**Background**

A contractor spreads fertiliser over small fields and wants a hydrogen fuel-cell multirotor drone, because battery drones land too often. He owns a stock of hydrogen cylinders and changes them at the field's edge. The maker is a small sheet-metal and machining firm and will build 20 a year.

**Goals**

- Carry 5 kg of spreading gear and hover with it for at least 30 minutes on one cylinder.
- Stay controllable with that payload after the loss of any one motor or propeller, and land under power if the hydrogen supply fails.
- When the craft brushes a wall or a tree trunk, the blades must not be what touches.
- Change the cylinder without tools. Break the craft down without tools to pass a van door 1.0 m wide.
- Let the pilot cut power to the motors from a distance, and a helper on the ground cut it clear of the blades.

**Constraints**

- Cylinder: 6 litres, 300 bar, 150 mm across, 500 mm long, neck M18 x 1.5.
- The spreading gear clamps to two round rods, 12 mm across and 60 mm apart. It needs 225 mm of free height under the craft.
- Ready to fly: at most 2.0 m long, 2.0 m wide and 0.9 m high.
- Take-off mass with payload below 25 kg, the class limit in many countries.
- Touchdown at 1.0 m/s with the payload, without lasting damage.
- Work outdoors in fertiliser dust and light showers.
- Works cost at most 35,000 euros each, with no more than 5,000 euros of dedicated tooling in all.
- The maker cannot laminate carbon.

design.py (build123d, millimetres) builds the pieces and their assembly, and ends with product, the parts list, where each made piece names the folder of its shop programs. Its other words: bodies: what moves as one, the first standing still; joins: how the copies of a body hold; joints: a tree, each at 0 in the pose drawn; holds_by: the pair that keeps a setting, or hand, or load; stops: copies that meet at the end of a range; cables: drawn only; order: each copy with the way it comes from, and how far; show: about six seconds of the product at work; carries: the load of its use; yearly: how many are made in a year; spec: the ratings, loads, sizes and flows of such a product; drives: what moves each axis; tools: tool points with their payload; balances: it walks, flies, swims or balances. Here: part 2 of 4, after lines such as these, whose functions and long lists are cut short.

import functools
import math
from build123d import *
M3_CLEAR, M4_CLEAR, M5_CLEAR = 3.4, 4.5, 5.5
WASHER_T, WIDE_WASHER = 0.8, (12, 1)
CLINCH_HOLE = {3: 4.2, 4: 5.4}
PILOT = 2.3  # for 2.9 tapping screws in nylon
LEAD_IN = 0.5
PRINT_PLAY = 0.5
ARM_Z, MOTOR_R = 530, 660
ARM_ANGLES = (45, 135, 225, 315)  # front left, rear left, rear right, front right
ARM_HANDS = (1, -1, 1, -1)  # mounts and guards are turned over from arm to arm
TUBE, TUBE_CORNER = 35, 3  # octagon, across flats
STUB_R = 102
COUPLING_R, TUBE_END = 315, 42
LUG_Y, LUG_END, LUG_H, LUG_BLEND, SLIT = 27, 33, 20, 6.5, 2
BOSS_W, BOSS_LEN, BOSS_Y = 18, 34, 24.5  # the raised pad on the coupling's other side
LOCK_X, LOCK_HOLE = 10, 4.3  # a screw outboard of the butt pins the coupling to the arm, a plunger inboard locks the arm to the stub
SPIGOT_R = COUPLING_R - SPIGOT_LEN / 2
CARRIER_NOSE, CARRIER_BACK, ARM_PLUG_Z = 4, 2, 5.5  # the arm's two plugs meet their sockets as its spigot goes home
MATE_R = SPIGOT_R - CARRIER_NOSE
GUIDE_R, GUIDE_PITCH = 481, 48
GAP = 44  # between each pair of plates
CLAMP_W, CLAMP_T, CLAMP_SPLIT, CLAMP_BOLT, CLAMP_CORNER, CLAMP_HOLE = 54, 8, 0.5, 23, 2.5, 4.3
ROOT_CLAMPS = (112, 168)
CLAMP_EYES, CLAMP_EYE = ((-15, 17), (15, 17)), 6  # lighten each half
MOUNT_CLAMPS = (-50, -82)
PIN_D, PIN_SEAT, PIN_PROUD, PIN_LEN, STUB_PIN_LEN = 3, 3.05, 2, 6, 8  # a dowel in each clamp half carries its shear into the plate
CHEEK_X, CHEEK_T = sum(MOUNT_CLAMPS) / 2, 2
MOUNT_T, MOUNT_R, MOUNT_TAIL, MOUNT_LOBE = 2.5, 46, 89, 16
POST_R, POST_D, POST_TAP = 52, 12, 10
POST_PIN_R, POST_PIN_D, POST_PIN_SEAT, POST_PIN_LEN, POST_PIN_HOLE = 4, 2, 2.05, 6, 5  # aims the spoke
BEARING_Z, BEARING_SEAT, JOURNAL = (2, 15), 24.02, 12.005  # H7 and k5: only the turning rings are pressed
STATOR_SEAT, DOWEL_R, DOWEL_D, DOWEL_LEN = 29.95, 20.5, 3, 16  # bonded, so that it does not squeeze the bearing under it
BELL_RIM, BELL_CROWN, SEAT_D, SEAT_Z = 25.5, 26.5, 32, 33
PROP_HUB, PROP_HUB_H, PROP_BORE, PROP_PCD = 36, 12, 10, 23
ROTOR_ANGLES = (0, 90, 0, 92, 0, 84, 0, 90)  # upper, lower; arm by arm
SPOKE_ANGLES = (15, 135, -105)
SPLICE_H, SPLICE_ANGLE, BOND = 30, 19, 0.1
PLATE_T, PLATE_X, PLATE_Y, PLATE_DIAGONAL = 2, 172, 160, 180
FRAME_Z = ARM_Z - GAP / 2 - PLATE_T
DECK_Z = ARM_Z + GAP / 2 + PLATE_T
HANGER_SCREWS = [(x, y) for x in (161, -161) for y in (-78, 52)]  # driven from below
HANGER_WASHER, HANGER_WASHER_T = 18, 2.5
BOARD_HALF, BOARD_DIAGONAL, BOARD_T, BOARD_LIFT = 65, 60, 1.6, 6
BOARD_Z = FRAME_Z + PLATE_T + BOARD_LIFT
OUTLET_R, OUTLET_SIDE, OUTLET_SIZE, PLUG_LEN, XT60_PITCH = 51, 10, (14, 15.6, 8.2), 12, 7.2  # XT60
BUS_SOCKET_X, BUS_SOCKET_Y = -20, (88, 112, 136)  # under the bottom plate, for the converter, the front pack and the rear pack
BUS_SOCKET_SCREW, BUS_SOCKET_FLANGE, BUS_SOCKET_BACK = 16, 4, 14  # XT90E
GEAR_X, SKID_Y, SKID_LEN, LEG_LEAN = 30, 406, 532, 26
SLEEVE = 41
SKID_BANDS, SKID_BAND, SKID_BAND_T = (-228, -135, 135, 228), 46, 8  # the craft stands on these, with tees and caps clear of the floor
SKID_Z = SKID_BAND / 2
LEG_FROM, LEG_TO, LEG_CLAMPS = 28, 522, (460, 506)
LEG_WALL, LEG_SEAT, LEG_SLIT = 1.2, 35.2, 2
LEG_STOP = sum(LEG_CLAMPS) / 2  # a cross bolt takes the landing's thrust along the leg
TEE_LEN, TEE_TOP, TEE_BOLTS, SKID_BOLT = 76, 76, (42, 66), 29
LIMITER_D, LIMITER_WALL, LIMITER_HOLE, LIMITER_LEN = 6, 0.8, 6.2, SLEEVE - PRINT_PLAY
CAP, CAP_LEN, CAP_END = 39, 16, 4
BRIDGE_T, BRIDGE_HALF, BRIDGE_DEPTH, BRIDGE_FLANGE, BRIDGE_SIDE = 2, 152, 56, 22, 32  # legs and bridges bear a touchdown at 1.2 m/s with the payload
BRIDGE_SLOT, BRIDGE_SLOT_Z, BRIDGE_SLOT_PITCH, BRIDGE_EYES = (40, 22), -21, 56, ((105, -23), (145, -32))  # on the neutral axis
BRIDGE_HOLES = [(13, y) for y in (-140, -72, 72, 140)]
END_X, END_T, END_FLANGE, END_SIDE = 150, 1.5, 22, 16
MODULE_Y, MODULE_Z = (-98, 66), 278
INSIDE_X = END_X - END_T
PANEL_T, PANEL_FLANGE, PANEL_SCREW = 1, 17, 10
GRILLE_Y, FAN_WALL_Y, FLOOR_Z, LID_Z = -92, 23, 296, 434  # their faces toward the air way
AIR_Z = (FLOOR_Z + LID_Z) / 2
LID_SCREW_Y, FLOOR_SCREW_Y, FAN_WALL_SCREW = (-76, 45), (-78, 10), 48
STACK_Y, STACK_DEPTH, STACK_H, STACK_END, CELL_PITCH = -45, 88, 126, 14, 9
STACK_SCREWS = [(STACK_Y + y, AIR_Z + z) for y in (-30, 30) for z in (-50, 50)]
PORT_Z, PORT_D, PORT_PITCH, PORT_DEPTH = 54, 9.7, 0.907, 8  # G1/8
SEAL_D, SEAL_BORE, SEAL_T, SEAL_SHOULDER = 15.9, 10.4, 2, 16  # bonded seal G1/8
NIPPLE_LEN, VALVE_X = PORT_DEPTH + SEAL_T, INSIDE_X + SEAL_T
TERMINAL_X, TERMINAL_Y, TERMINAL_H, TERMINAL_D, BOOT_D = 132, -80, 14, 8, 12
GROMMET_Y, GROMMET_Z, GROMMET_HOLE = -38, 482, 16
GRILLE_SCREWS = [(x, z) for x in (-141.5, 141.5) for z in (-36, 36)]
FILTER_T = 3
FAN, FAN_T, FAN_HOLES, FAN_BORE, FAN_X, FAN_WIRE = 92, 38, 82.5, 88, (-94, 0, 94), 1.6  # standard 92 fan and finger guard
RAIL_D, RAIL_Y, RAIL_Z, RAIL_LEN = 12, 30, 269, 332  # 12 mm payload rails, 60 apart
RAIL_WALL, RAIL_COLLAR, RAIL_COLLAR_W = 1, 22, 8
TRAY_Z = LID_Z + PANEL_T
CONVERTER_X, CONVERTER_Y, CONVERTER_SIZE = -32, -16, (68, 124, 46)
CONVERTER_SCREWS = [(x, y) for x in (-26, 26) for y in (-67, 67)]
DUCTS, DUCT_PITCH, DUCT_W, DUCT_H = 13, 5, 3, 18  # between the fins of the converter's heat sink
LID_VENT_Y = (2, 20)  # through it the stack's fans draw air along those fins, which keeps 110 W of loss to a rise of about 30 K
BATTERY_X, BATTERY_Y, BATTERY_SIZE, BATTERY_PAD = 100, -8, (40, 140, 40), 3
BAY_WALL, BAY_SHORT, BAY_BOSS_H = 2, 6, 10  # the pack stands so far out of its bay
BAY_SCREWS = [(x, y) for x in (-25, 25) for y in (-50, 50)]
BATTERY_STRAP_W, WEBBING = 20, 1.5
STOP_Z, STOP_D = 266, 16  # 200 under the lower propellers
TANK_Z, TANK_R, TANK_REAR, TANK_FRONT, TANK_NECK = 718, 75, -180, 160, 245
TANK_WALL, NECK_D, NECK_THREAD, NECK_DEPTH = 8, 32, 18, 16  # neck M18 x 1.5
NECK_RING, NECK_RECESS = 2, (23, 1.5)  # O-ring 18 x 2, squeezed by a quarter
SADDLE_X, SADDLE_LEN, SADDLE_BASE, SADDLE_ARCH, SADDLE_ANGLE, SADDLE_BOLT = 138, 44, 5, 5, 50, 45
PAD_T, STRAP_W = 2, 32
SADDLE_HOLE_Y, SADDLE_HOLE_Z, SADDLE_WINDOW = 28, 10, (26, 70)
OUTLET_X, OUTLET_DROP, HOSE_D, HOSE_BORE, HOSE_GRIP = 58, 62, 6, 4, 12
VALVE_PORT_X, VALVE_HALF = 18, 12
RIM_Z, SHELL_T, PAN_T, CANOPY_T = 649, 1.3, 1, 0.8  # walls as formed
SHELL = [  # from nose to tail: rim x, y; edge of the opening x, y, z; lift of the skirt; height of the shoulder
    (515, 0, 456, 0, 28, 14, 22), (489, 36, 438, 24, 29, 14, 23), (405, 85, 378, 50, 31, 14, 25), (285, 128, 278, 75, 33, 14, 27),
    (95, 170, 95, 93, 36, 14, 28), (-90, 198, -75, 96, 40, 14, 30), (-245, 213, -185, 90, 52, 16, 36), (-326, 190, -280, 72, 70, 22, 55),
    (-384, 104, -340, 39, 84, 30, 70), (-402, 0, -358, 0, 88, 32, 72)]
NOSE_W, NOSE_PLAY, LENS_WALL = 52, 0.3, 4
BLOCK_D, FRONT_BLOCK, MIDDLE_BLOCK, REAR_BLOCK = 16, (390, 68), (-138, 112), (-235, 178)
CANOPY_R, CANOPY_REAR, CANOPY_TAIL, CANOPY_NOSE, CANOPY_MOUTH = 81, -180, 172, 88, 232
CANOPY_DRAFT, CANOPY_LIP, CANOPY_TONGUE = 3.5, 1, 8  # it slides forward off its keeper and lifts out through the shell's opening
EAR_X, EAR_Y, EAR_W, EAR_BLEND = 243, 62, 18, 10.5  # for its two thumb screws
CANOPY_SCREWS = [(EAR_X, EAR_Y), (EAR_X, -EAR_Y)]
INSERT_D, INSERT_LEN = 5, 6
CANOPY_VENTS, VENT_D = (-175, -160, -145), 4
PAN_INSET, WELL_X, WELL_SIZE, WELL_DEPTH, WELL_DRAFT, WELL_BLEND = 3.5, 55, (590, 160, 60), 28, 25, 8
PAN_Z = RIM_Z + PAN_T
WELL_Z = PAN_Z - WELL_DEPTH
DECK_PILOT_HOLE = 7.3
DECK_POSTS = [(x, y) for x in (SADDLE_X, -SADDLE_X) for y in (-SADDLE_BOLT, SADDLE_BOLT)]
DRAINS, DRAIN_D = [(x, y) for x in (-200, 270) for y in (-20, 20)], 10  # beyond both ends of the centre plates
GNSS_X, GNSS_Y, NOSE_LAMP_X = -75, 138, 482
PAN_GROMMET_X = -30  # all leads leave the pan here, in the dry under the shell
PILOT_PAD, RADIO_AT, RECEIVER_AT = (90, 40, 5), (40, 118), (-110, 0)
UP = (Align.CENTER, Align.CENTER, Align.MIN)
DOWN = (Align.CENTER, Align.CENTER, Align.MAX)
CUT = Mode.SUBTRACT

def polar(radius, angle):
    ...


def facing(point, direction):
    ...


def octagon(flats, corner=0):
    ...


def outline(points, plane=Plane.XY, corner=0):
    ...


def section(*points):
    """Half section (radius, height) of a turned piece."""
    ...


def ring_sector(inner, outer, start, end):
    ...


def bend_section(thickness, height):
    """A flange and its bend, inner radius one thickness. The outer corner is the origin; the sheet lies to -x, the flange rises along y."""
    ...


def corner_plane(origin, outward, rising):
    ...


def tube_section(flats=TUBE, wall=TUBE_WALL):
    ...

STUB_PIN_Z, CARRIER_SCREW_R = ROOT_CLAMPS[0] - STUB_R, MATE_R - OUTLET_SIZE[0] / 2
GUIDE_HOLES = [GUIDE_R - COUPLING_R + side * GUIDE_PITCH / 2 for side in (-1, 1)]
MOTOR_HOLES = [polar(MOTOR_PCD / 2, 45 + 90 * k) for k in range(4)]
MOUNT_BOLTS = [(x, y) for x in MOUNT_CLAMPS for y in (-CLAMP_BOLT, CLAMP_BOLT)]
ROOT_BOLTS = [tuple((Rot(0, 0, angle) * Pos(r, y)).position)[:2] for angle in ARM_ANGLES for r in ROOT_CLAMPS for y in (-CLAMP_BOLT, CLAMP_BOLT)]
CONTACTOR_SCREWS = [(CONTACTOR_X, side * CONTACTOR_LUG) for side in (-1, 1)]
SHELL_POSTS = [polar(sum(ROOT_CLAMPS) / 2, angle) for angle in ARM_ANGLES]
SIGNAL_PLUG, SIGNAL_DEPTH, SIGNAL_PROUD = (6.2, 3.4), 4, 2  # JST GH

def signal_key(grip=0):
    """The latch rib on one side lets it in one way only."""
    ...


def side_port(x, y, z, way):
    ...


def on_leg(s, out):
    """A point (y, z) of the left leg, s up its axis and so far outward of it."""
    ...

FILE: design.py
def make_leg_bridge():
    """One of two webs that carry both legs."""
    below = lambda y, z: (y, z - FRAME_Z)
    half = [(BRIDGE_HALF, -2 * BRIDGE_T), below(*on_leg(LEG_CLAMPS[1] + 10, BRIDGE_SIDE)), below(*on_leg(LEG_CLAMPS[0] - 10, BRIDGE_SIDE)),
            below(*on_leg(LEG_CLAMPS[0] - 10, -BRIDGE_SIDE)), (118, -BRIDGE_DEPTH)]
    bolts = [below(*on_leg(s, out)) for s in LEG_CLAMPS for out in (-CLAMP_BOLT, CLAMP_BOLT)]
    with BuildPart() as part:
        with BuildSketch(Plane.YZ) as web:
            add(outline([(-y, z) for y, z in half] + half[::-1]))
            fillet([v for v in web.vertices() if v.Y < -2 * BRIDGE_T - 1], 6)
            with Locations(*[(side * y, z) for y, z in bolts for side in (-1, 1)]):
                Circle(M4_CLEAR / 2, mode=CUT)
            y, z = below(*on_leg(LEG_STOP, 0))
            with Locations((y, z), (-y, z)):
                Circle(M4_CLEAR / 2, mode=CUT)
            with Locations((0, BRIDGE_SLOT_Z)), GridLocations(BRIDGE_SLOT_PITCH, 1, 3, 1):
                SlotOverall(*BRIDGE_SLOT, mode=CUT)
            with Locations(*[(side * y, z) for y, z in BRIDGE_EYES for side in (-1, 1)]):
                Circle(BRIDGE_SLOT[1] / 2, mode=CUT)
        extrude(amount=BRIDGE_T)
        extrude(corner_plane((0, 0, 0), (0, 0, 1), (1, 0, 0)) * bend_section(BRIDGE_T, BRIDGE_FLANGE), BRIDGE_HALF, both=True)
        with Locations(*BRIDGE_HOLES):
            Hole(CLINCH_HOLE[4] / 2, BRIDGE_T)
    return part.part


def make_leg():
    with BuildPart() as part:
        extrude(tube_section(wall=LEG_WALL), LEG_TO - LEG_FROM)
        with Locations(*[facing((0, 0, s - LEG_FROM), (1, 0, 0)) for s in (*TEE_BOLTS, LEG_STOP)]):
            Cylinder(LIMITER_HOLE / 2, 2 * TUBE, mode=CUT)
    return part.part


def leg_clamp_outline(corner=CLAMP_CORNER):
    with BuildSketch() as sketch:
        RectangleRounded(CLAMP_W, GAP, 1)
        add(octagon(LEG_SEAT, corner), mode=CUT)
    return sketch.sketch


LEG_CLAMP_EYES = [(x, side * y) for x, y in CLAMP_EYES for side in (1, -1)]


def make_leg_clamp():
    """In one piece, so that it stays on the leg while that is pushed up between the bridges"""
    with BuildPart() as part:
        extrude(leg_clamp_outline(), CLAMP_T / 2, both=True)
        with Locations(*LEG_CLAMP_EYES):
            Hole(CLAMP_EYE / 2)
        Box(CLAMP_W, LEG_SLIT, CLAMP_T, align=(Align.MIN, Align.CENTER, Align.CENTER), mode=CUT)
        with Locations(*[facing((x, GAP / 2, 0), (0, 1, 0)) for x in (-CLAMP_BOLT, CLAMP_BOLT)]):
            Hole(CLAMP_HOLE / 2)
    return part.part


def make_skid():
    with BuildPart() as part:
        extrude(tube_section(), SKID_LEN / 2, both=True)
        with Locations(*[facing((0, 0, side * SKID_BOLT), (0, 1, 0)) for side in (-1, 1)]):
            Cylinder(LIMITER_HOLE / 2, 2 * TUBE, mode=CUT)
    return part.part


def make_skid_tee():
    leg = Rot(LEG_LEAN, 0, 0)
    with BuildPart() as part:
        extrude(Plane.YZ * octagon(SLEEVE, 2), TEE_LEN / 2, both=True)
        extrude(leg * Pos(0, 0, 4) * octagon(SLEEVE, 2), TEE_TOP - 4)
        extrude(Plane.YZ * octagon(TUBE + PRINT_PLAY, TUBE_CORNER), TEE_LEN / 2, both=True, mode=CUT)
        extrude(leg * Pos(0, 0, LEG_FROM) * octagon(TUBE + PRINT_PLAY, TUBE_CORNER), TEE_TOP, mode=CUT)
        extrude(leg * octagon(TUBE - 8, TUBE_CORNER), LEG_FROM, mode=CUT)
        mouths = [*part.faces().filter_by(Axis.X).sort_by(Axis.X)[:1], part.faces().filter_by(Axis.X).sort_by(Axis.X)[-1], part.faces().sort_by(Axis.Z)[-1]]
        chamfer([edge for face in mouths for edge in face.inner_wires()[0].edges()], 0.8)
        with Locations(*[leg * facing((0, 0, s), (1, 0, 0)) for s in TEE_BOLTS], *[facing((side * SKID_BOLT, 0, 0), (0, 1, 0)) for side in (-1, 1)]):
            Cylinder((LIMITER_D + PRINT_PLAY) / 2, 2 * SLEEVE, mode=CUT)
    return part.part


def bolt_sleeve(length):
    with BuildPart() as part:
        Cylinder(LIMITER_D / 2, length)
        Hole(LIMITER_D / 2 - LIMITER_WALL)
    return part.part


def make_tee_sleeve():
    """Lets the bolt draw the tee onto the tube, and stops it before the tube is crushed"""
    return bolt_sleeve(LIMITER_LEN)


def make_leg_sleeve():
    """Passes the leg and is clamped between the bridges"""
    return bolt_sleeve(GAP)


def make_skid_cap():
    with BuildPart() as part:
        extrude(Pos(0, 0, CAP_END) * octagon(CAP, 4), -CAP_LEN)
        chamfer(part.edges().group_by(Axis.Z)[-1], 2.5)
        extrude(octagon(TUBE + 0.3, TUBE_CORNER), -CAP_LEN, mode=CUT)
        chamfer(part.faces().sort_by(Axis.Z)[0].inner_wires()[0].edges(), 0.8)
    return part.part


def make_skid_band():
    with BuildPart() as part:
        extrude(octagon(SKID_BAND, 6) - octagon(TUBE, TUBE_CORNER), SKID_BAND_T)
    return part.part


# ---------------------------------------------------------------- power module
PANEL_SCREWS = ([(y, LID_Z + PANEL_SCREW) for y in LID_SCREW_Y] + [(y, FLOOR_Z - PANEL_SCREW) for y in FLOOR_SCREW_Y]
                + [(FAN_WALL_Y + PANEL_SCREW, AIR_Z + side * FAN_WALL_SCREW) for side in (-1, 1)])


def end_frame(side):
    """Front (1) or rear (-1), flanged outward along its top and both sides. The origin lies on the web's outer face, under the bottom plate."""
    bend, relief = 2 * END_T, 2
    right, left, low, top = MODULE_Y[0] + bend, MODULE_Y[1] - bend, MODULE_Z, FRAME_Z - bend
    tab = [(-RAIL_Y - 16, low), (-RAIL_Y - 10, RAIL_Z - 15), (RAIL_Y + 10, RAIL_Z - 15), (RAIL_Y + 16, low)]
    with BuildPart() as part:
        with BuildSketch(Plane((0, 0, -FRAME_Z), x_dir=(0, 1, 0), z_dir=(1, 0, 0))) as web:
            add(outline([(right, low), *tab, (left, low), (left, top), (right, top)]))
            fillet([v for v in web.vertices() if right + 1 < v.X < left - 1], 4)
            with Locations((STACK_Y, AIR_Z)):
                RectangleRounded(64, 72, 8, mode=CUT)
            for y, z, width, height in ((-71, 476, 32, 36), (16, 476, 76, 36), (49, AIR_Z, 14, 120)):
                with Locations((y, z)):
                    RectangleRounded(width, height, 6, mode=CUT)
            with Locations((GROMMET_Y, GROMMET_Z)):
                Circle(GROMMET_HOLE / 2, mode=CUT)
            with Locations((STACK_Y, AIR_Z + side * PORT_Z)):
                Circle(SEAL_SHOULDER / 2 + 1, mode=CUT)
            with Locations((-RAIL_Y, RAIL_Z), (RAIL_Y, RAIL_Z)):
                Circle(RAIL_D / 2 + 0.15, mode=CUT)
            with Locations(*STACK_SCREWS):
                Circle(M4_CLEAR / 2, mode=CUT)
            with Locations(*PANEL_SCREWS):
                Circle(M3_CLEAR / 2, mode=CUT)
            if side < 0:
                with Locations((0, STOP_Z)):
                    Circle(STOP_D / 2 + 0.15, mode=CUT)
        extrude(amount=END_T, dir=(-side, 0, 0))
        extrude(corner_plane((-side * END_T, (right + left) / 2, 0), (0, 0, 1), (side, 0, 0)) * bend_section(END_T, END_FLANGE), (left - right) / 2 - relief, both=True)
        for y, way in zip(MODULE_Y, (-1, 1)):
            corner = corner_plane((-side * END_T, y, (low + top - relief) / 2 - FRAME_Z), (0, way, 0), (side, 0, 0))
            extrude(corner * bend_section(END_T, END_SIDE), (top - relief - low) / 2, both=True)
        with Locations(*[(x - END_X * side, y, 0) for x, y in HANGER_SCREWS if x * side > 0]):
            Hole(M4_CLEAR / 2, END_T)
    return part.part


def make_front_frame():
    return end_frame(1)


def make_rear_frame():
    return end_frame(-1)


def make_hanger_washer():
    """Backs an end frame's top flange right up to its bend, which also keeps it from turning"""
    with BuildPart() as part:
        with BuildSketch():
            RectangleRounded(HANGER_WASHER, HANGER_WASHER, 2)
        extrude(amount=HANGER_WASHER_T)
        Hole(M4_CLEAR / 2)
    return part.part


def make_grommet(sheet):
    neck, half = (GROMMET_HOLE + 0.1) / 2, sheet / 2
    with BuildPart() as part:
        revolve(section((6, -half - 2), (8.5, -half - 2), (9.2, -half), (neck, -half), (neck, half), (9.2, half), (8.5, half + 2), (6, half + 2)), Axis.Z)
    return part.part


def make_terminal_boot():
    """Covers a terminal of the stack and keeps it off the lid"""
    grip, top = (TERMINAL_D - 0.2) / 2, AIR_Z + STACK_H / 2 + TERMINAL_H - TRAY_Z
    with BuildPart() as part:
        revolve(section((grip, -1.3), (BOOT_D / 2, -1.3), (BOOT_D / 2, 0), (7.5, 0), (7.5, 1.5), (BOOT_D / 2, 2), (BOOT_D / 2, top), (5, top + 3), (3.6, top + 3), (3.6, top), (grip, top)), Axis.Z)
    return part.part


def panel(start, end, screws, openings=None):
    """A side of the air way, flanged to both end frames; its face toward the air lies on z = 0"""
    middle = (start + end) / 2
    with BuildPart() as part:
        with BuildSketch():
            with Locations((0, middle)):
                Rectangle(2 * INSIDE_X - 4 * PANEL_T, end - start)
            if openings:
                add(openings, mode=CUT)
        extrude(amount=PANEL_T)
        for side in (-1, 1):
            extrude(corner_plane((side * INSIDE_X, middle, 0), (side, 0, 0), (0, 0, 1)) * bend_section(PANEL_T, PANEL_FLANGE), (end - start) / 2, both=True)
            with Locations(*[facing((side * INSIDE_X, y, PANEL_SCREW), (side, 0, 0)) for y in screws]):
                Hole(CLINCH_HOLE[3] / 2, PANEL_T)
    return part.part


LID_NUTS = [(CONVERTER_X + x, CONVERTER_Y + y) for x, y in CONVERTER_SCREWS]
LID_HOLES = [(side * BATTERY_X + x, BATTERY_Y + y) for side in (1, -1) for x, y in BAY_SCREWS]


def make_housing_lid():
    with BuildSketch() as openings:
        with Locations((-TERMINAL_X, TERMINAL_Y), (TERMINAL_X, TERMINAL_Y)):
            Circle((BOOT_D - 0.5) / 2)
        with Locations(*LID_NUTS):
            Circle(CLINCH_HOLE[3] / 2)
        with Locations(*LID_HOLES):
            Circle(M3_CLEAR / 2)
        with Locations((CONVERTER_X, sum(LID_VENT_Y) / 2)):
            RectangleRounded(DUCTS * DUCT_PITCH - 2, LID_VENT_Y[1] - LID_VENT_Y[0], 2)
    return panel(GRILLE_Y, MODULE_Y[1] - 4, LID_SCREW_Y, openings.sketch)


def make_housing_floor():
    return panel(-FAN_WALL_Y - PANEL_T, -GRILLE_Y, [-y for y in FLOOR_SCREW_Y])


FAN_SCREWS = [(x + offset, offset) for x in FAN_X for offset in (-FAN_HOLES / 2, FAN_HOLES / 2)]
AIR_HALF = (LID_Z - FLOOR_Z) / 2 - 0.3


def make_fan_wall():
    with BuildSketch() as openings:
        with Locations(*[(x, 0) for x in FAN_X]):
            Circle(FAN_BORE / 2)
        with Locations(*FAN_SCREWS):
            Circle(CLINCH_HOLE[4] / 2)
    return panel(-AIR_HALF, AIR_HALF, (-FAN_WALL_SCREW, FAN_WALL_SCREW), openings.sketch)


def make_grille():
    with BuildPart() as part:
        with BuildSketch():
            RectangleRounded(2 * INSIDE_X - 1, 2 * AIR_HALF, 3)
            with GridLocations(68, 12, 4, 10):
                SlotOverall(62, 9, mode=CUT)
            with Locations(*GRILLE_SCREWS):
                Circle(M3_CLEAR / 2, mode=CUT)
        extrude(amount=PANEL_T)
    return part.part


def make_air_filter():
    with BuildPart() as part:
        Box(2 * (INSIDE_X - STACK_END) - 1, 2 * AIR_HALF, FILTER_T, align=UP)
    return part.part


def make_stack():
    """Cell pack with its air channels, ribbed end plates, tie rods, gas galleries and terminals"""
    pack, half_d, half_h, way = INSIDE_X - STACK_END, STACK_DEPTH / 2, STACK_H / 2, (LID_Z - FLOOR_Z) / 2 - 0.5
    with BuildPart() as part:
        Box(2 * pack, STACK_DEPTH, STACK_H)
        with GridLocations(CELL_PITCH, 1, 28, 1):
            Box(4, STACK_DEPTH, STACK_H - 32, mode=CUT)
        with Locations((0, half_d, 0)):
            with Locations((0, 0, half_h), (0, 0, -way)):
                Box(2 * pack, 6, way - half_h, align=(Align.CENTER, Align.MAX, Align.MIN))
        with Locations(*[facing((0, y, z), (1, 0, 0)) for y in (-10, 16) for z in (-half_h, half_h)]):
            Cylinder(2.5, 2 * pack)
        for side in (-1, 1):
            with Locations((side * (pack + STACK_END / 2), -FILTER_T / 2, 0)):
                Box(STACK_END, STACK_DEPTH + FILTER_T, 2 * way)
            for turn in range(4):
                extrude(Pos(side * INSIDE_X, 0, 0) * Rot(90 * turn, 0, 0) * outline([(0, 4), (16, 20), (-16, 20)], Plane.YZ), 8, dir=(-side, 0, 0), mode=CUT)
            with Locations(*[facing((side * INSIDE_X, y - STACK_Y, z - AIR_Z), (side, 0, 0)) for y, z in STACK_SCREWS]):
                Hole(4 / 2, 11)
            with Locations(facing((side * INSIDE_X, 0, side * PORT_Z), (side, 0, 0))):
                Hole(PORT_D / 2, PORT_DEPTH + 2)
                Hole(HOSE_BORE / 2, INSIDE_X + pack - 5)
            with Locations((side * TERMINAL_X, TERMINAL_Y - STACK_Y, half_h)):
                Cylinder(TERMINAL_D / 2, TERMINAL_H, align=UP)
        Cylinder(1.5, 2 * PORT_Z, mode=CUT)
        with Locations(*[facing((x, -half_d - FILTER_T, z), (0, -1, 0)) for x, z in GRILLE_SCREWS]):
            Hole(3 / 2, 9)
    return part.part


def make_fan():
    with BuildPart() as part:
        with BuildSketch():
            RectangleRounded(FAN, FAN, 5)
            Circle(FAN_BORE / 2, mode=CUT)
        extrude(amount=FAN_T)
        with Locations((0, 0, 4)):
            Cylinder(19, FAN_T - 4, align=UP)
        with Locations((0, 0, FAN_T)), PolarLocations(0, 2, 45, 180):
            Box(FAN_BORE + 2, 4, 3, align=DOWN)
        with Locations((0, 0, 18)), PolarLocations(29.5, 7):
            Box(24, 24, 1.5, rotation=(45, 0, 0))
        with GridLocations(FAN_HOLES, FAN_HOLES, 2, 2):
            Hole(4.3 / 2)
    return part.part


def make_fan_guard():
    with BuildPart() as part:
        with Locations((0, 0, FAN_WIRE / 2)), PolarLocations(0, 2, 45, 180):
            Box(math.sqrt(2) * FAN_HOLES, FAN_WIRE, FAN_WIRE)
        with BuildSketch(Plane.XY.offset(FAN_WIRE / 2)):
            for radius in range(42, 0, -8):
                Circle(radius + FAN_WIRE / 2)
                Circle(radius - FAN_WIRE / 2, mode=CUT)
        extrude(amount=FAN_WIRE)
        with GridLocations(FAN_HOLES, FAN_HOLES, 2, 2):
            Cylinder(4, FAN_WIRE, align=UP)
            Hole(4.8 / 2)
    return part.part


def make_gas_valve():
    """Screws into the stack along -x; its body swivels on the nipple, and is turned so that the push-in port faces up"""
    with BuildPart() as part:
        with Locations(facing((0, 0, 0), (1, 0, 0))):
            Cylinder(PORT_D / 2, NIPPLE_LEN, align=DOWN)
            Cylinder(SEAL_SHOULDER / 2, VALVE_PORT_X, align=UP)
        with Locations((VALVE_PORT_X, 0, 0)):
            Box(2 * VALVE_HALF, 2 * VALVE_HALF, 2 * VALVE_HALF)
            Cylinder(6, VALVE_HALF + HOSE_GRIP, align=UP)
        with Locations(facing((VALVE_PORT_X + VALVE_HALF, 0, 0), (1, 0, 0))):
            Cylinder(11, 24, align=UP)
        with Locations((VALVE_PORT_X, 0, VALVE_HALF + HOSE_GRIP)):
            CounterBoreHole(HOSE_BORE / 2, HOSE_D / 2, HOSE_GRIP, VALVE_HALF + HOSE_GRIP + 3)
        with Locations(facing((-NIPPLE_LEN, 0, 0), (-1, 0, 0))):
            Hole(1.5, NIPPLE_LEN + VALVE_PORT_X)
    return part.part


def make_port_seal():
    with BuildPart() as part:
        Cylinder(SEAL_D / 2, SEAL_T, align=UP)
        Hole(SEAL_BORE / 2)
    return part.part


CONVERTER_FOOT, CONVERTER_LEAD_Z = 3, 32
PACK_PORT_X = {"front pack": -14, "rear pack": -27}  # for the packs' data leads, where a hand gets in behind the bus plugs
CONVERTER_PORTS = {
    **{name: Pos(-24, y, CONVERTER_SIZE[2]) for name, y in (("purge valve", -28), ("thermistor", -18), ("regulator", 2), ("data", 16), ("stop", 32))},
    "inlet valve": side_port(27, -CONVERTER_SIZE[1] / 2, CONVERTER_LEAD_Z, (0, -1, 0)),
    **{f"fan {k}": side_port(14 * (k - 1), CONVERTER_SIZE[1] / 2, 12, (0, 1, 0)) for k in range(len(FAN_X))},
    **{name: side_port(x, CONVERTER_SIZE[1] / 2, 24, (0, 1, 0)) for name, x in PACK_PORT_X.items()}}


def make_converter():
    """Stands on its heat sink, whose ducts are open toward -y and to the lid's vent"""
    length, width, height = CONVERTER_SIZE
    with BuildPart() as part:
        Box(length, width + 20, CONVERTER_FOOT, align=UP)
        Box(length, width, height, align=UP)
        with Locations((0, -width / 2, 0)), GridLocations(DUCT_PITCH, 1, DUCTS, 1):
            Box(DUCT_W, LID_VENT_Y[1] - CONVERTER_Y + width / 2, DUCT_H, align=(Align.CENTER, Align.MIN, Align.MIN), mode=CUT)
        for port in CONVERTER_PORTS.values():
            extrude(port * signal_key(), -SIGNAL_DEPTH, mode=CUT)
        with Locations(*CONVERTER_SCREWS):
            Hole(M3_CLEAR / 2)
    return part.part


def make_battery():
    with BuildPart() as part:
        Box(*BATTERY_SIZE, align=UP)
        fillet(part.edges().filter_by(Axis.Y), 3)
    return part.part


def make_battery_pad():
    with BuildPart() as part:
        with BuildSketch():
            RectangleRounded(BATTERY_SIZE[0] - 4, BATTERY_SIZE[1] - 6, 4)
        extrude(amount=BATTERY_PAD)
    return part.part


BAY_HALF = (BATTERY_SIZE[0] + PRINT_PLAY) / 2 + BAY_WALL
BAY_BACK, BAY_MOUTH = -BATTERY_SIZE[1] / 2 - BAY_WALL, BATTERY_SIZE[1] / 2 - BAY_SHORT


def make_battery_bay():
    """A hood on the lid; the pack slides in from +y against its back"""
    length, room = BAY_MOUTH - BAY_BACK, BATTERY_PAD + BATTERY_SIZE[2] + PRINT_PLAY
    from_back = (Align.CENTER, Align.MIN, Align.MIN)
    with BuildPart() as part:
        with Locations((0, BAY_BACK, 0)):
            Box(2 * BAY_HALF, length, room + BAY_WALL, align=from_back)
        with Locations(*BAY_SCREWS):
            Cylinder(4, BAY_BOSS_H, align=UP)
            Hole(PILOT / 2, BAY_BOSS_H)
        with Locations((0, BAY_BACK + BAY_WALL, 0)):
            Box(2 * (BAY_HALF - BAY_WALL), length, room, align=from_back, mode=CUT)
        chamfer([edge for edge in part.edges().group_by(Axis.Y)[-1] if abs(edge.center().X) < BAY_HALF - 1.5 and 0 < edge.center().Z < room + 1], 1)
        with BuildSketch(Plane.XY.offset(room)):
            with Locations((0, BAY_BACK + length / 2)), GridLocations(1, 64, 1, 2):
                RectangleRounded(30, 54, 6)
        extrude(amount=BAY_WALL, mode=CUT)
        with BuildSketch(Plane.YZ):
            with Locations((BAY_BACK + length / 2, 26)), GridLocations(64, 1, 2, 1):
                RectangleRounded(54, 26, 6)
        extrude(amount=BAY_HALF, both=True, mode=CUT)
    return part.part


def make_battery_strap():
    """Lies round the bay and the pack's free end, all above the lid"""
    half = [(BAY_HALF, BAY_BACK), (BAY_HALF, BAY_MOUTH), (BATTERY_SIZE[0] / 2, BATTERY_SIZE[1] / 2)]
    inside = outline(half + [(-x, y) for x, y in half[::-1]])
    with BuildPart() as part:
        with BuildSketch():
            add(inside)
            offset(amount=WEBBING)
            add(inside, mode=CUT)
        extrude(amount=BATTERY_STRAP_W)
    return part.part


def make_payload_rail():
    with BuildPart() as part:
        Cylinder(RAIL_D / 2, RAIL_LEN)
        Hole(RAIL_D / 2 - RAIL_WALL)
    return part.part


RAIL_COLLAR_BORE = 12.1


def make_rail_collar():
    with BuildPart() as part:
        Cylinder(RAIL_COLLAR / 2, RAIL_COLLAR_W, align=UP)
        Hole(RAIL_COLLAR_BORE / 2)
        chamfer(part.edges().filter_by(GeomType.CIRCLE).group_by(Axis.Z)[-1], LEAD_IN)
        with Locations(facing((0, 0, RAIL_COLLAR_W / 2), (1, 0, 0))):
            Cylinder(4 / 2, RAIL_COLLAR, align=UP, mode=CUT)
    return part.part


STOP_BODY = 20


def make_stop_button():
    with BuildPart() as part:
        revolve(section((0, -STOP_BODY), (STOP_D / 2, -STOP_BODY), (STOP_D / 2, 0), (10, 0), (10, 4), (6, 4), (6, 10), (12, 10), (12, 15), (8, 18), (0, 19)), Axis.Z)
    return part.part


def make_button_nut():
    with BuildPart() as part:
        with BuildSketch():
            RegularPolygon(19 / 2, 6, major_radius=False)
            Circle(STOP_D / 2, mode=CUT)
        extrude(amount=4)
    return part.part


# ---------------------------------------------------------------- hydrogen store
def make_cylinder():
    with BuildPart() as part:
        with BuildSketch():
            for radius, mode in ((TANK_R, Mode.ADD), (TANK_R - TANK_WALL, CUT)):
                if mode == CUT:
                    Rectangle(TANK_NECK, NECK_D, align=(Align.MIN, Align.CENTER))
                SlotCenterPoint(((TANK_REAR + TANK_FRONT) / 2, 0), (TANK_FRONT, 0), 2 * radius, mode=mode)
            Rectangle(TANK_NECK, NECK_THREAD, align=(Align.MIN, Align.CENTER), mode=CUT)
            with Locations((TANK_NECK, 0)):
                Rectangle(2 * NECK_RECESS[1], NECK_RECESS[0], mode=CUT)
            split(bisect_by=Plane.XZ)
        revolve(axis=Axis.X)
    return part.part


def make_neck_ring():
    with BuildPart() as part:
        Torus((NECK_THREAD + NECK_RING) / 2, NECK_RING / 2)
    return part.part


GAUGE_X, SENSOR_X, SENSOR_END, KNOB_Z, REGULATOR_HEX, REGULATOR_DROP = 30, 32, 52, -22, 40, 42
BODY_HALF, PLUG_D, PLUG_DEPTH, STOP_PIN_R = 14, 12, 22, 10  # the hand valve's plug
REGULATOR_PORTS = [Pos(GAUGE_X, 0, REGULATOR_HEX / 2), facing((SENSOR_X, REGULATOR_HEX / 2, 0), (0, 1, 0)), facing((OUTLET_X, 0, -REGULATOR_DROP), (0, 0, -1))]  # G1/8
SOLENOID, SOLENOID_Z = (16, 16, 22), 12
SOLENOID_PORT = side_port(OUTLET_X, -SOLENOID[1] / 2, SOLENOID_Z + 15, (0, -1, 0))


def make_regulator():
    """On the cylinder's neck: first stage with fill port and thermal relief, then the second stage, which points down, with the shut-off solenoid on top."""
    with BuildPart() as part:
        with BuildSketch(Plane.YZ):
            RegularPolygon(REGULATOR_HEX / 2, 8, major_radius=False, rotation=22.5)
        extrude(amount=44)
        with Locations(facing((0, 0, 0), (1, 0, 0))):
            Cylinder(NECK_THREAD / 2, NECK_DEPTH, align=DOWN)
        with BuildSketch(Plane.XY.offset(-REGULATOR_DROP)):
            with Locations((OUTLET_X, 0)):
                RectangleRounded(30, 2 * BODY_HALF, 4)
        extrude(amount=REGULATOR_DROP + SOLENOID_Z)
        with BuildSketch(Plane.XY.offset(SOLENOID_Z)):
            with Locations((OUTLET_X, 0)):
                RectangleRounded(*SOLENOID[:2], 2)
        extrude(amount=SOLENOID[2])
        extrude(SOLENOID_PORT * signal_key(), -SIGNAL_DEPTH, mode=CUT)
        with BuildSketch(Plane.XZ.offset(REGULATOR_HEX / 2), Plane.XY.offset(-REGULATOR_HEX / 2 - 10)):
            with Locations((13, 0)):
                RegularPolygon(7, 6, major_radius=False)
        extrude(amount=10)
        with Locations(facing((13, -REGULATOR_HEX / 2, 0), (0, -1, 0))):
            Cylinder(5, 18, align=UP)
        with Locations(facing((-NECK_DEPTH, 0, 0), (-1, 0, 0))):
            Hole(1.5, NECK_DEPTH + OUTLET_X)
        with Locations(*REGULATOR_PORTS):
            CounterBoreHole(HOSE_BORE / 2, PORT_D / 2, PORT_DEPTH + 2, REGULATOR_HEX / 2 + 1)
        with Locations(REGULATOR_PORTS[2]):
            Hole(HOSE_BORE / 2, REGULATOR_DROP + 3)
        knob = Pos(OUTLET_X, -BODY_HALF, KNOB_Z) * Rot(90, 0, 0)
        with Locations(knob):
            Hole(PLUG_D / 2 + 0.02, PLUG_DEPTH + 0.05)
        extrude(knob * ring_sector(PLUG_D / 2 - 1, STOP_PIN_R, -100, 10), -3, mode=CUT)  # a quarter turn
    return part.part


NIPPLE_SECTION = [(0, -NIPPLE_LEN), (PORT_D / 2, -NIPPLE_LEN), (PORT_D / 2, 0), (SEAL_SHOULDER / 2, 0), (SEAL_SHOULDER / 2, 5)]


def make_gauge():
    with BuildPart() as part:
        revolve(section(*NIPPLE_SECTION, (17, 5), (19, 7), (19, 17), (18, 18), (0, 18)), Axis.Z)
    return part.part


def make_pressure_sensor():
    length = SENSOR_END - REGULATOR_HEX / 2 - SEAL_T
    with BuildPart() as part:
        revolve(section(*NIPPLE_SECTION, (10.5, 5), (10.5, length - 1), (9.5, length), (0, length)), Axis.Z)
    return part.part


def make_valve_knob():
    with BuildPart() as part:
        Cylinder(PLUG_D / 2, 6, align=UP)
        with BuildSketch(Plane.XY.offset(6)):
            SlotOverall(40, 20)
            Circle(13)
        extrude(amount=11)
        chamfer(part.edges().group_by(Axis.Z)[-1], 1.5)
        Cylinder(PLUG_D / 2, PLUG_DEPTH, align=DOWN)
        extrude(Pos(0, 0, -0.2) * ring_sector(PLUG_D / 2 - 1, STOP_PIN_R - 0.2, -10, 10), -2.6)
        with Locations(facing((0, 0, -BODY_HALF), (0, 1, 0))):
            Cylinder(HOSE_BORE / 2, 2 * PLUG_D, mode=CUT)
    return part.part


def make_hose_fitting():
    length = OUTLET_DROP - REGULATOR_DROP - SEAL_T
    with BuildPart() as part:
        with BuildSketch():
            RegularPolygon(SEAL_SHOULDER / 2, 6, major_radius=False)
        extrude(amount=5)
        Cylinder(PORT_D / 2, NIPPLE_LEN, align=DOWN)
        Cylinder(5.5, length, align=UP)
        with Locations((0, 0, length)):
            Cylinder(7, 3, align=DOWN)
            CounterBoreHole(HOSE_BORE / 2, HOSE_D / 2, HOSE_GRIP)
    return part.part


HOSE_TOP = Vector(TANK_NECK + OUTLET_X, 0, TANK_Z - OUTLET_DROP + HOSE_GRIP)
HOSE_END = Vector(VALVE_X + VALVE_PORT_X, STACK_Y, AIR_Z + PORT_Z + VALVE_HALF)


def make_hose():
    end = HOSE_END - HOSE_TOP
    with BuildPart() as part:
        with BuildLine() as path:
            first = Line((0, 0, 0), (0, 0, -55))
            last = Line(end + Vector(0, 0, 16), end)
            Spline(first @ 1, last @ 0, tangents=((0, 0, -1), (0, 0, -1)), tangent_scalars=(1.3, 1.3))
        with BuildSketch():
            Circle(HOSE_D / 2)
            Circle(HOSE_BORE / 2, mode=CUT)
        sweep(path=Wire(path.edges()))
    return part.part


CRADLE_R = TANK_R + PAD_T
ARCH_R = CRADLE_R + SADDLE_ARCH

def make_saddle():
    """Built about the cylinder's axis; the strap runs through the tunnel under its arch"""
    floor = WELL_Z - TANK_Z
    y, z = polar(ARCH_R, SADDLE_ANGLE - 90)
    with BuildPart() as part:
        with BuildSketch(Plane.YZ):
            add(outline([(-y, z), (6 - y, floor), (y - 6, floor), (y, z)]))
            Circle(ARCH_R - 1, mode=CUT)
            with Locations(*[(side * SADDLE_HOLE_Y, floor + SADDLE_HOLE_Z) for side in (-1, 1)]):
                Circle(4, mode=CUT)
        extrude(amount=SADDLE_LEN / 2, both=True)
        with Locations((0, 0, floor + SADDLE_BASE)):
            Box(STRAP_W + 3, 2 * ARCH_R, ARCH_R, align=UP, mode=CUT)
        extrude(Plane.YZ * ring_sector(CRADLE_R, ARCH_R, -90 - SADDLE_ANGLE, -90 + SADDLE_ANGLE), SADDLE_LEN / 2, both=True)
        with Locations(*[(0, side * SADDLE_BOLT, floor + SADDLE_BASE) for side in (-1, 1)]):
            Cylinder(WIDE_WASHER[0] / 2 + 0.5, ARCH_R, align=UP, mode=CUT)
            Hole(DECK_PILOT_HOLE / 2)
        with BuildSketch(Plane.XY.offset(floor)):
            RectangleRounded(*SADDLE_WINDOW, 6)
        extrude(amount=-floor, mode=CUT)
    return part.part


PAD_ANGLE = SADDLE_ANGLE - 2


def make_saddle_pad():
    with BuildPart() as part:
        extrude(Plane.YZ * ring_sector(TANK_R, CRADLE_R, -90 - PAD_ANGLE, -90 + PAD_ANGLE), SADDLE_LEN / 2, both=True)
    return part.part


def strap_loop(extra):
    """Under the saddle's arch, round its corners, and straight on to the cylinder."""
    leave = SADDLE_ANGLE - 90
    meet = leave + math.degrees(math.acos(TANK_R / ARCH_R))
    corner = Vector(polar(ARCH_R, leave))
    with BuildSketch() as sketch:
        with BuildLine():
            CenterArc((0, 0), ARCH_R + extra, -90, SADDLE_ANGLE)
            Polyline(polar(ARCH_R + extra, leave), *([corner + Vector(polar(extra, meet))] if extra else []), polar(TANK_R + extra, meet))
            CenterArc((0, 0), TANK_R + extra, meet, 90 - meet)
            mirror(about=Plane.YZ)
        make_face()
    return sketch.sketch


def make_cylinder_strap():
    with BuildPart() as part:
        extrude(Plane.YZ * (strap_loop(WEBBING) - strap_loop(0)), STRAP_W / 2, both=True)
    return part.part


# ---------------------------------------------------------------- shell, canopy and belly pan
def side_curve(half, side=1):
    """A smooth line through points of the left side, from nose to tail."""
    points = [Vector(x, side * y, z) for x, y, z in half]
    return Edge.make_spline(points, [Vector(0, points[1].Y, 0), Vector(0, -points[-2].Y, 0)], parameters=list(range(len(points))), scale=False)


def closed_curve(half):
    return Wire([side_curve(half), side_curve(half, -1)])


def flank(row, t):
    """The shell's section from the rim (t = 0) to the edge of the opening (t = 1)."""
    rim, edge = Vector(row[0], row[1], 0), Vector(row[2], row[3], 0)
    guide = (rim, rim + (edge - rim) * 0.05 + Vector(0, 0, row[5]), rim + (edge - rim) * 0.5 + Vector(0, 0, row[6]), edge + Vector(0, 0, row[4]))
    return sum((point * (math.comb(3, k) * t ** k * (1 - t) ** (3 - k)) for k, point in enumerate(guide)), Vector())


@functools.cache
def shell_bodies():
    """The shell's outer body and the room in it. Their crown lies within the opening, and is trimmed off."""
    crown = [Vector(0.9 * row[2] + 5, 0.3 * row[3], 68 - 0.07 * (0.9 * row[2] + 5)) for row in SHELL]
    rings = [[flank(row, t) for row in SHELL] for t in (0, 0.15, 0.3, 0.5, 0.7, 0.87, 1.04)] + [crown]
    outer = Solid.make_loft([closed_curve(ring) for ring in rings])
    skin = outer.faces().sort_by(Axis.Y)[-1]
    rings = [[Vector(side_curve(ring).geom_adaptor().Value(k / 2)) for k in range(2 * len(ring) - 1)] for ring in rings]
    inner = [[p - skin.normal_at(p) * SHELL_T for p in ring] for ring in rings[:-1]] + [[p - Vector(0, 0, SHELL_T) for p in rings[-1]]]
    inner[0] = [Vector(p.X, p.Y, -0.5) for p in inner[0]]
    inner = [[Vector(p.X, p.Y if 0 < k < len(ring) - 1 else 0, p.Z) for k, p in enumerate(ring)] for ring in inner]
    return outer, Solid.make_loft([closed_curve(ring) for ring in inner])


def shell_opening():
    return Face(closed_curve([(row[2], row[3], -1) for row in SHELL]))


def make_shell():
    outer, room = shell_bodies()
    with BuildPart() as part:
        add(outer)
        extrude(shell_opening(), 150, dir=(0, 0, 1), mode=CUT)
        with Locations((SHELL[2][2], 0, 0)):
            Box(200, NOSE_W, 200, align=(Align.MIN, Align.CENTER, Align.CENTER), mode=CUT)
        add(room, mode=CUT)
    return part.part


NOSE_LAMP = (12, 36, 5)


def make_nose_lens():
    with BuildPart() as part:
        add(shell_bodies()[0])
        with Locations((SHELL[1][2] + 2, 0, PAN_T)):
            Box(200, NOSE_W - 2 * NOSE_PLAY, 100, align=(Align.MIN, Align.CENTER, Align.MIN), mode=Mode.INTERSECT)
        extrude(shell_opening(), 150, dir=(0, 0, 1), mode=CUT)
        with Locations((NOSE_LAMP_X + NOSE_LAMP[0] / 2 + 1, 0, PAN_T)):
            Box(100, NOSE_LAMP[1] + 2, NOSE_LAMP[2] + 2, align=(Align.MAX, Align.CENTER, Align.MIN), mode=CUT)
        with BuildPart(mode=CUT):
            add(Pos(-LENS_WALL, 0, -LENS_WALL) * shell_bodies()[0])
            with Locations((SHELL[0][2] + LENS_WALL, 0, 0)):
                Box(100, NOSE_W - 2 * LENS_WALL, 100, align=(Align.MIN, Align.CENTER, Align.MIN), mode=Mode.INTERSECT)
    return part.part


def make_nose_lamp():
    with BuildPart() as part:
        Box(*NOSE_LAMP, align=UP)
        fillet(part.edges().filter_by(Axis.Z), 2)
    return part.part


def shell_block(x, y):
    """Screwed to the pan from below, which holds it in place while it is bonded under the shell"""
    with BuildPart() as part:
        with Locations((0, 0, PAN_T)):
            Cylinder(BLOCK_D / 2, 80, align=UP)
        add(Pos(-x, -y, -2 * BOND) * shell_bodies()[1], mode=Mode.INTERSECT)
        with Locations(facing((0, 0, PAN_T), (0, 0, -1))):
            Hole(PILOT / 2, 10)
    return part.part


BLOCKS = [(x, side * y) for x, y in (FRONT_BLOCK, REAR_BLOCK, MIDDLE_BLOCK) for side in (1, -1)]


def make_front_left_block():
    return shell_block(*BLOCKS[0])


def make_front_right_block():
    return shell_block(*BLOCKS[1])


def make_rear_left_block():
    return shell_block(*BLOCKS[2])


def make_rear_right_block():
    return shell_block(*BLOCKS[3])


def make_middle_left_block():
    return shell_block(*BLOCKS[4])


def make_middle_right_block():
    return shell_block(*BLOCKS[5])


def canopy_plan(grow, mouth, tongue=0):
    """The left half of the canopy's outline, from its mouth to its tail."""
    r, nose = CANOPY_R + grow, CANOPY_NOSE + grow
    start = math.degrees(math.acos((mouth - TANK_FRONT) / nose))
    with BuildSketch() as sketch:
        with BuildLine():
            front = EllipticalCenterArc((TANK_FRONT, 0), nose, r, start_angle=start, arc_size=90 - start)
            Line((TANK_FRONT, r), (CANOPY_REAR, r))
            tail = EllipticalCenterArc((CANOPY_REAR, 0), CANOPY_TAIL + grow + tongue, r, start_angle=90, arc_size=90)
            Polyline(tail @ 1, (mouth, 0), front @ 0)
        make_face()
    return sketch.sketch


def canopy_body(grow, mouth):
    height = TANK_Z - PAN_Z
    waist = Pos(0, 0, height) * canopy_plan(grow, mouth)
    with BuildPart() as part:
        loft([canopy_plan(grow + CANOPY_DRAFT, mouth), waist], ruled=True)
        mirror(about=Plane.XZ)
        revolve(waist, Axis((0, 0, height), (1, 0, 0)), 180)
    return part.part


def canopy_room():
    """The hollow as it is formed, with its nose still closed."""
    return canopy_body(-CANOPY_T, TANK_FRONT + CANOPY_NOSE - 1)


def canopy_flange():
    """A narrow lip that grows to a tongue at the tail, and an ear on each side of the mouth"""
    with BuildSketch() as sketch:
        add(canopy_plan(CANOPY_DRAFT + CANOPY_LIP, CANOPY_MOUTH, CANOPY_TONGUE))
        SlotCenterPoint((EAR_X - 25, EAR_Y), (EAR_X, EAR_Y), EAR_W)
        fillet([v for v in sketch.vertices() if TANK_FRONT + 1 < v.X < EAR_X - 1 and v.Y > 1], EAR_BLEND)
        mirror(about=Plane.XZ)
    return sketch.sketch


def make_canopy():
    with BuildPart() as part:
        extrude(canopy_flange(), CANOPY_T, dir=(0, 0, 1))
        add(canopy_body(0, CANOPY_MOUTH))
        add(canopy_room(), mode=CUT)
        with Locations(*CANOPY_SCREWS):
            Hole(M4_CLEAR / 2)
        with Locations(*[(x, 0) for x in CANOPY_VENTS]):
            Hole(VENT_D / 2)
    return part.part


def make_canopy_keeper():
    """Bonded on the pan; the canopy's tongue slides under it"""
    slot, reach = CANOPY_T + 0.3, CANOPY_TONGUE - 2
    with BuildPart() as part:
        extrude(outline([(-16, 0), (-0.5, 0), (-0.5, slot), (reach - 2, slot), (reach, slot + 1), (reach, 4), (-16, 4)], Plane.XZ), 15, both=True)
    return part.part


def make_canopy_seat():
    """Bonded in the corner of the well, under one of the canopy's ears"""
    with BuildPart() as part:
        with Locations((0, -7, 0)):
            Box(14, 26, WELL_DEPTH, align=(Align.CENTER, Align.MIN, Align.MAX))
        add(Pos(-EAR_X, -EAR_Y, 0) * well(-BOND), mode=Mode.INTERSECT)
        Hole(INSERT_D / 2, INSERT_LEN + 2)
    return part.part


def make_thumb_screw():
    with BuildPart() as part:
        revolve(section((0, -INSERT_LEN), (1.5, -INSERT_LEN), (2, 0.5 - INSERT_LEN), (2, 0), (4, 0), (4, 6), (8, 6), (8, 9), (7.5, 9.5), (0, 9.5)), Axis.Z)
    return part.part


def pan_outline():
    skin = shell_bodies()[0].faces().sort_by(Axis.Y)[-1]
    points = [Vector(row[0], row[1], 0) for row in SHELL]
    inward = [Vector(*tuple(skin.normal_at(p))[:2], 0).normalized() * PAN_INSET for p in points]
    return Face(closed_curve([(p.X - step.X, p.Y - step.Y if p.Y else 0, 0) for p, step in zip(points, inward)]))


def well(grow):
    """The hollow under the cylinder, hanging from z = 0."""
    length, width, corner = WELL_SIZE
    shift = grow / math.cos(math.radians(WELL_DRAFT))
    with BuildPart() as part:
        with BuildSketch():
            with Locations((WELL_X, 0)):
                RectangleRounded(length + 2 * shift, width + 2 * shift, corner + shift)
        extrude(amount=-WELL_DEPTH - grow, taper=WELL_DRAFT)
        fillet(part.edges().group_by(Axis.Z)[0], WELL_BLEND + grow)
    return part.part


PAN_GROMMETS = [(PAN_GROMMET_X, GNSS_Y), (PAN_GROMMET_X, -GNSS_Y)]
PAN_HOLES = ([(x, y, DECK_PILOT_HOLE) for x, y in DECK_POSTS] + [(x, y, M3_CLEAR) for x, y in SHELL_POSTS + BLOCKS]
             + [(x, y, DRAIN_D) for x, y in DRAINS] + [(x, y, GROMMET_HOLE) for x, y in PAN_GROMMETS] + [(HOSE_TOP.X, 0, 12)])


def make_belly_pan():
    with BuildPart() as part:
        extrude(pan_outline(), PAN_T, dir=(0, 0, -1))
        add(well(PAN_T))
        add(well(0), mode=CUT)
        for x, y, d in PAN_HOLES:
            with Locations((x, y)):
                Hole(d / 2)
    return part.part


# ---------------------------------------------------------------- standard parts
SCREW_HEADS = {"cap": {3: (5.5, 3), 4: (7, 4)}, "button": {2.5: (4.7, 1.4), 3: (5.7, 1.65), 4: (7.6, 2.2), 5: (9.5, 2.75)}}
SOCKETS = {"cap": {3: 2.5, 4: 3}, "button": {2.5: 1.5, 3: 2, 4: 2.5, 5: 3}, "sunk": {3: 2}, "set": {4: 2}}


def make_screw(kind, d, length):
    r = d / 2
    if kind == "sunk":
        top, head = 0, [(r, -1.86), (3.36, 0)]
    elif kind == "set":
        top, head = 0, [(r, 0)]
    else:
        across, top = SCREW_HEADS[kind][d]
        crown = [(across / 2, 0.9 * top), (0.45 * across, top)] if kind == "cap" else [(across / 2, 0.15 * top), (0.42 * across, 0.6 * top), (0.27 * across, top)]
        head = [(r, 0), (across / 2, 0), *crown]
    with BuildPart() as part:
        revolve(section((0, -length), (0.77 * r, -length), (r, 0.12 * d - length), *head, (0, top)), Axis.Z)
        with BuildSketch(Plane.XY.offset(top)):
            RegularPolygon(SOCKETS[kind][d] / 2, 6, major_radius=False)
        extrude(amount=-0.35 * d, mode=CUT)
    return part.part


def make_tapping_screw(d, length):
    with BuildPart() as part:
        revolve(section((0, -length), (0.1 * d, -length), (d / 2, 0.8 * d - length), (d / 2, 0), (0.95 * d, 0), (0.95 * d, 0.48 * d), (0.62 * d, 0.83 * d), (0, 0.83 * d)), Axis.Z)
        with Locations((0, 0, 0.83 * d)), PolarLocations(0, 2, 0, 180):
            Box(d, 0.2 * d, 0.45 * d, align=DOWN, mode=CUT)
    return part.part


def make_lock_nut(d):
    flats, hexagon, height = {3: (5.5, 2.4, 4), 4: (7, 3.2, 5), 5: (8, 4.7, 6.2)}[d]
    with BuildPart() as part:
        with BuildSketch():
            RegularPolygon(flats / 2, 6, major_radius=False)
        extrude(amount=hexagon)
        Cylinder(0.45 * flats, height, align=UP)
        Hole(d / 2)
    return part.part


def make_washer(d=9, thickness=WASHER_T):
    with BuildPart() as part:
        Cylinder(d / 2, thickness, align=UP)
        Hole(4.3 / 2)
    return part.part


def make_dowel(d, length):
    with BuildPart() as part:
        Cylinder(d / 2, length, align=UP)
        chamfer(part.edges().filter_by(GeomType.CIRCLE), d / 10)
    return part.part


def make_insert():
    with BuildPart() as part:
        Cylinder(INSERT_D / 2, INSERT_LEN, align=DOWN)
        Hole(4 / 2)
    return part.part


def make_clinch_nut(d):
    across, height = {3: (6.3, 1.5), 4: (7.9, 2)}[d]
    with BuildPart() as part:
        Cylinder(across / 2, height, align=UP)
        Cylinder(CLINCH_HOLE[d] / 2, 0.9, align=DOWN)
        Hole(d / 2)
    return part.part


def make_standoff():
    with BuildPart() as part:
        Cylinder(CLINCH_HOLE[3] / 2, PLATE_T + BOARD_LIFT, align=UP)
        Hole(3 / 2)
    return part.part


# ---------------------------------------------------------------- where each copy sits
X, Y, Z = Vector(1, 0, 0), Vector(0, 1, 0), Vector(0, 0, 1)
OVER = Rot(180, 0, 0)
ALONG_X = Rot(0, 90, 0)
UPRIGHT = Location(Plane((0, 0, 0), x_dir=Y, z_dir=X))
SIDES = (1, -1)

ARMS = [Pos(0, 0, ARM_Z) * Rot(0, 0, angle) for angle in ARM_ANGLES]
HUBS = [arm * Pos(MOTOR_R, 0, 0) for arm in ARMS]
GUARDS = [hub if hand > 0 else hub * OVER for hub, hand in zip(HUBS, ARM_HANDS)]
MOUNT_Z = GAP / 2 + MOUNT_T
MOTORS = [hub * turn * Pos(0, 0, MOUNT_Z) for hub in HUBS for turn in (Location(), OVER)]
SHAFTS = [Pos(motor.position) * Rot(0, 0, angle) for motor, angle in zip(MOTORS, ROTOR_ANGLES)]
ROTORS = [shaft * OVER if k % 2 else shaft for k, shaft in enumerate(SHAFTS)]
SPINS = [-hand * side for hand in ARM_HANDS for side in SIDES]  # 1: anticlockwise from above
PROPS = [shaft * Pos(0, 0, SIDES[k % 2] * (SEAT_Z + PROP_HUB_H / 2)) for k, shaft in enumerate(SHAFTS)]
SPOKES = [guard * Rot(0, 0, angle) for guard in GUARDS for angle in SPOKE_ANGLES]
GEAR = [Pos(GEAR_X, 0, 0) * Rot(0, 0, angle) for angle in (0, 180)]
SKIDS = [side * Pos(0, SKID_Y, SKID_Z) for side in GEAR]
LEGS = [skid * Rot(LEG_LEAN, 0, 0) for skid in SKIDS]
TEE_AXES = [place for leg, skid, side in zip(LEGS, SKIDS, SIDES) for place in
            [leg * facing((0, 0, s), side * X) for s in TEE_BOLTS] + [skid * facing((x, 0, 0), Y) for x in (-SKID_BOLT, SKID_BOLT)]]
OUTLETS = [Pos(0, 0, BOARD_Z + BOARD_T) * Rot(0, 0, angle) * Pos(OUTLET_R, side * OUTLET_SIDE, 0) for angle in ARM_ANGLES for side in SIDES]
FAN_WALL = Pos(0, FAN_WALL_Y, AIR_Z) * Rot(-90, 0, 0)
GRILLE = Pos(0, GRILLE_Y, AIR_Z) * Rot(90, 0, 0)
REGULATOR = Pos(TANK_NECK, 0, TANK_Z)
KNOB = REGULATOR * Pos(OUTLET_X, -BODY_HALF, KNOB_Z) * Rot(90, 0, 0)
SADDLES = [Pos(side * SADDLE_X, 0, TANK_Z) for side in SIDES]
RAIL_COLLARS = [Location(Plane((side * END_X, y, RAIL_Z), x_dir=-Z, z_dir=side * X)) for y in (-RAIL_Y, RAIL_Y) for side in SIDES]
PROP_TOP = SEAT_Z + PROP_HUB_H
AUTOPILOT, CONVERTER = Pos(0, 0, DECK_Z + PLATE_T + PILOT_PAD[2]), Pos(CONVERTER_X, CONVERTER_Y, TRAY_Z)
ROOT_HALVES = [arm * Pos(r, 0, 0) * turn * UPRIGHT for turn in (OVER, Location()) for arm in ARMS for r in ROOT_CLAMPS]
MOUNT_HALVES = [hub * Pos(x, 0, 0) * turn * UPRIGHT for hub in HUBS for turn in (Location(), OVER) for x in MOUNT_CLAMPS]
STANDING_POSTS = [spoke * Pos(POST_R, 0, 0) * (OVER if ARM_HANDS[k // 3] < 0 else Location()) for k, spoke in enumerate(SPOKES)]
ARM_PLUGS = [arm * Pos(MATE_R, 0, side * ARM_PLUG_Z) for arm in ARMS for side in SIDES]
LEG_BOLTS = [(y, s) for s in LEG_CLAMPS for y in (-CLAMP_BOLT, CLAMP_BOLT)] + [(0, LEG_STOP)]
BUS_SOCKETS = [Location(Plane((BUS_SOCKET_X, y, FRAME_Z), x_dir=-Z, z_dir=Y)) for y in BUS_SOCKET_Y]
BUS_PLUGS = [socket * Pos(BUS_SOCKET_FLANGE, 0, 0) for socket in BUS_SOCKETS]
BAYS = [Pos(side * BATTERY_X, BATTERY_Y, TRAY_Z) for side in SIDES]


def at_level(points, z, way=Z):
    return [facing((x, y, z), way) for x, y in points]


def on_ends(points, x, way):
    return [facing((side * x, y, z), side * way) for side in SIDES for y, z in points]


def pins_in(halves, length):
    return [half * facing((0, GAP / 2 + PIN_PROUD - length, 0), Y) for half in halves]


AT = {
    "Bottom plate": [Pos(0, 0, FRAME_Z)],
    "Top plate": [Pos(0, 0, DECK_Z - PLATE_T)],
    "Plate nut": at_level(ROOT_BOLTS + CONTACTOR_SCREWS, FRAME_Z, -Z) + at_level(HANGER_SCREWS, FRAME_Z + PLATE_T),
    "Root clamp": ROOT_HALVES,
    "Stub pin": pins_in(ROOT_HALVES[::2], STUB_PIN_LEN),
    "Clamp pin": pins_in(ROOT_HALVES[1::2] + MOUNT_HALVES, PIN_LEN),
    "Root bolt": at_level(ROOT_BOLTS, DECK_Z),
    "Arm stub": [arm * Pos(STUB_R, 0, 0) * ALONG_X for arm in ARMS],
    "Arm tube": [arm * Pos(COUPLING_R, 0, 0) * ALONG_X for arm in ARMS],
    "Arm spigot": [arm * Pos(SPIGOT_R, 0, 0) * ALONG_X for arm in ARMS],
    "Plug carrier": [arm * Pos(SPIGOT_R, 0, 0) for arm in ARMS],
    "Arm plug": ARM_PLUGS,
    "Socket carrier": [arm * Pos(MATE_R, 0, 0) for arm in ARMS],
    "Arm socket": [plug * Pos(-OUTLET_SIZE[0], 0, -OUTLET_SIZE[2] / 2) for plug in ARM_PLUGS],
    "Carrier screw": [arm * facing((CARRIER_SCREW_R, 0, -TUBE / 2), -Z) for arm in ARMS],
    "Tube bush": [arm * facing((r, 0, 0), side * X) for arm in ARMS for r, side in ((STUB_R, -1), (MOTOR_R - TUBE_END, 1))],
    "Arm coupling": [arm * Pos(COUPLING_R, 0, 0) * ALONG_X for arm in ARMS],
    "Coupling screw": [arm * facing((COUPLING_R + LOCK_X, BOSS_Y, 0), Y) for arm in ARMS],
    "Arm plunger": [arm * facing((COUPLING_R - LOCK_X, BOSS_Y, 0), Y) for arm in ARMS],
    "Cam lever": [arm * Pos(COUPLING_R, -LUG_Y, LUG_H / 2) for arm in ARMS],
    "Lever nut": [arm * facing((COUPLING_R, -LUG_Y, -LUG_H / 2), -Z) for arm in ARMS],
    "Lead guide": [arm * Pos(GUIDE_R, 0, 0) * UPRIGHT for arm in ARMS],
    "Guide screw": [arm * facing((COUPLING_R + x, -TUBE / 2, 0), -Y) for arm in ARMS for x in GUIDE_HOLES],
    "Mount clamp": MOUNT_HALVES,
    "Mount cheek": [hub * Pos(CHEEK_X, side * CLAMP_W / 2, 0) * Rot(-90 * side, 0, 0) for hub in HUBS for side in SIDES],
    "Cheek bolt": [hub * facing((CHEEK_X, -CLAMP_W / 2, 0), -Y) for hub in HUBS],
    "Cheek nut": [hub * facing((CHEEK_X, CLAMP_W / 2, 0), Y) for hub in HUBS],
    "Mount bolt": [hub * bolt for hub in HUBS for bolt in at_level(MOUNT_BOLTS, MOUNT_Z)],
    "Mount nut": [hub * nut for hub in HUBS for nut in at_level(MOUNT_BOLTS, -MOUNT_Z, -Z)],
    "Motor plate": [guard * Pos(0, 0, hand * side * (GAP + MOUNT_T) / 2 - MOUNT_T / 2) for guard, hand in zip(GUARDS, ARM_HANDS) for side in SIDES],
    "Spoke post": STANDING_POSTS,
    "Post pin": [post * facing((-POST_PIN_R, 0, POST_PIN_LEN - PIN_PROUD - GAP / 2), -Z) for post in STANDING_POSTS],
    "Post screw": [spoke * facing((POST_R, 0, side * MOUNT_Z), side * Z) for spoke in SPOKES for side in SIDES],
    "Motor base": MOTORS,
    "Motor screw": [motor * screw for motor in MOTORS for screw in at_level(MOTOR_HOLES, -MOUNT_T, -Z)],
    "Stator": MOTORS,
    "Stator dowel": [motor * Pos(-DOWEL_R, 0, 0) for motor in MOTORS],
    "Bearing outer": [motor * Pos(0, 0, z) for motor in MOTORS for z in BEARING_Z],
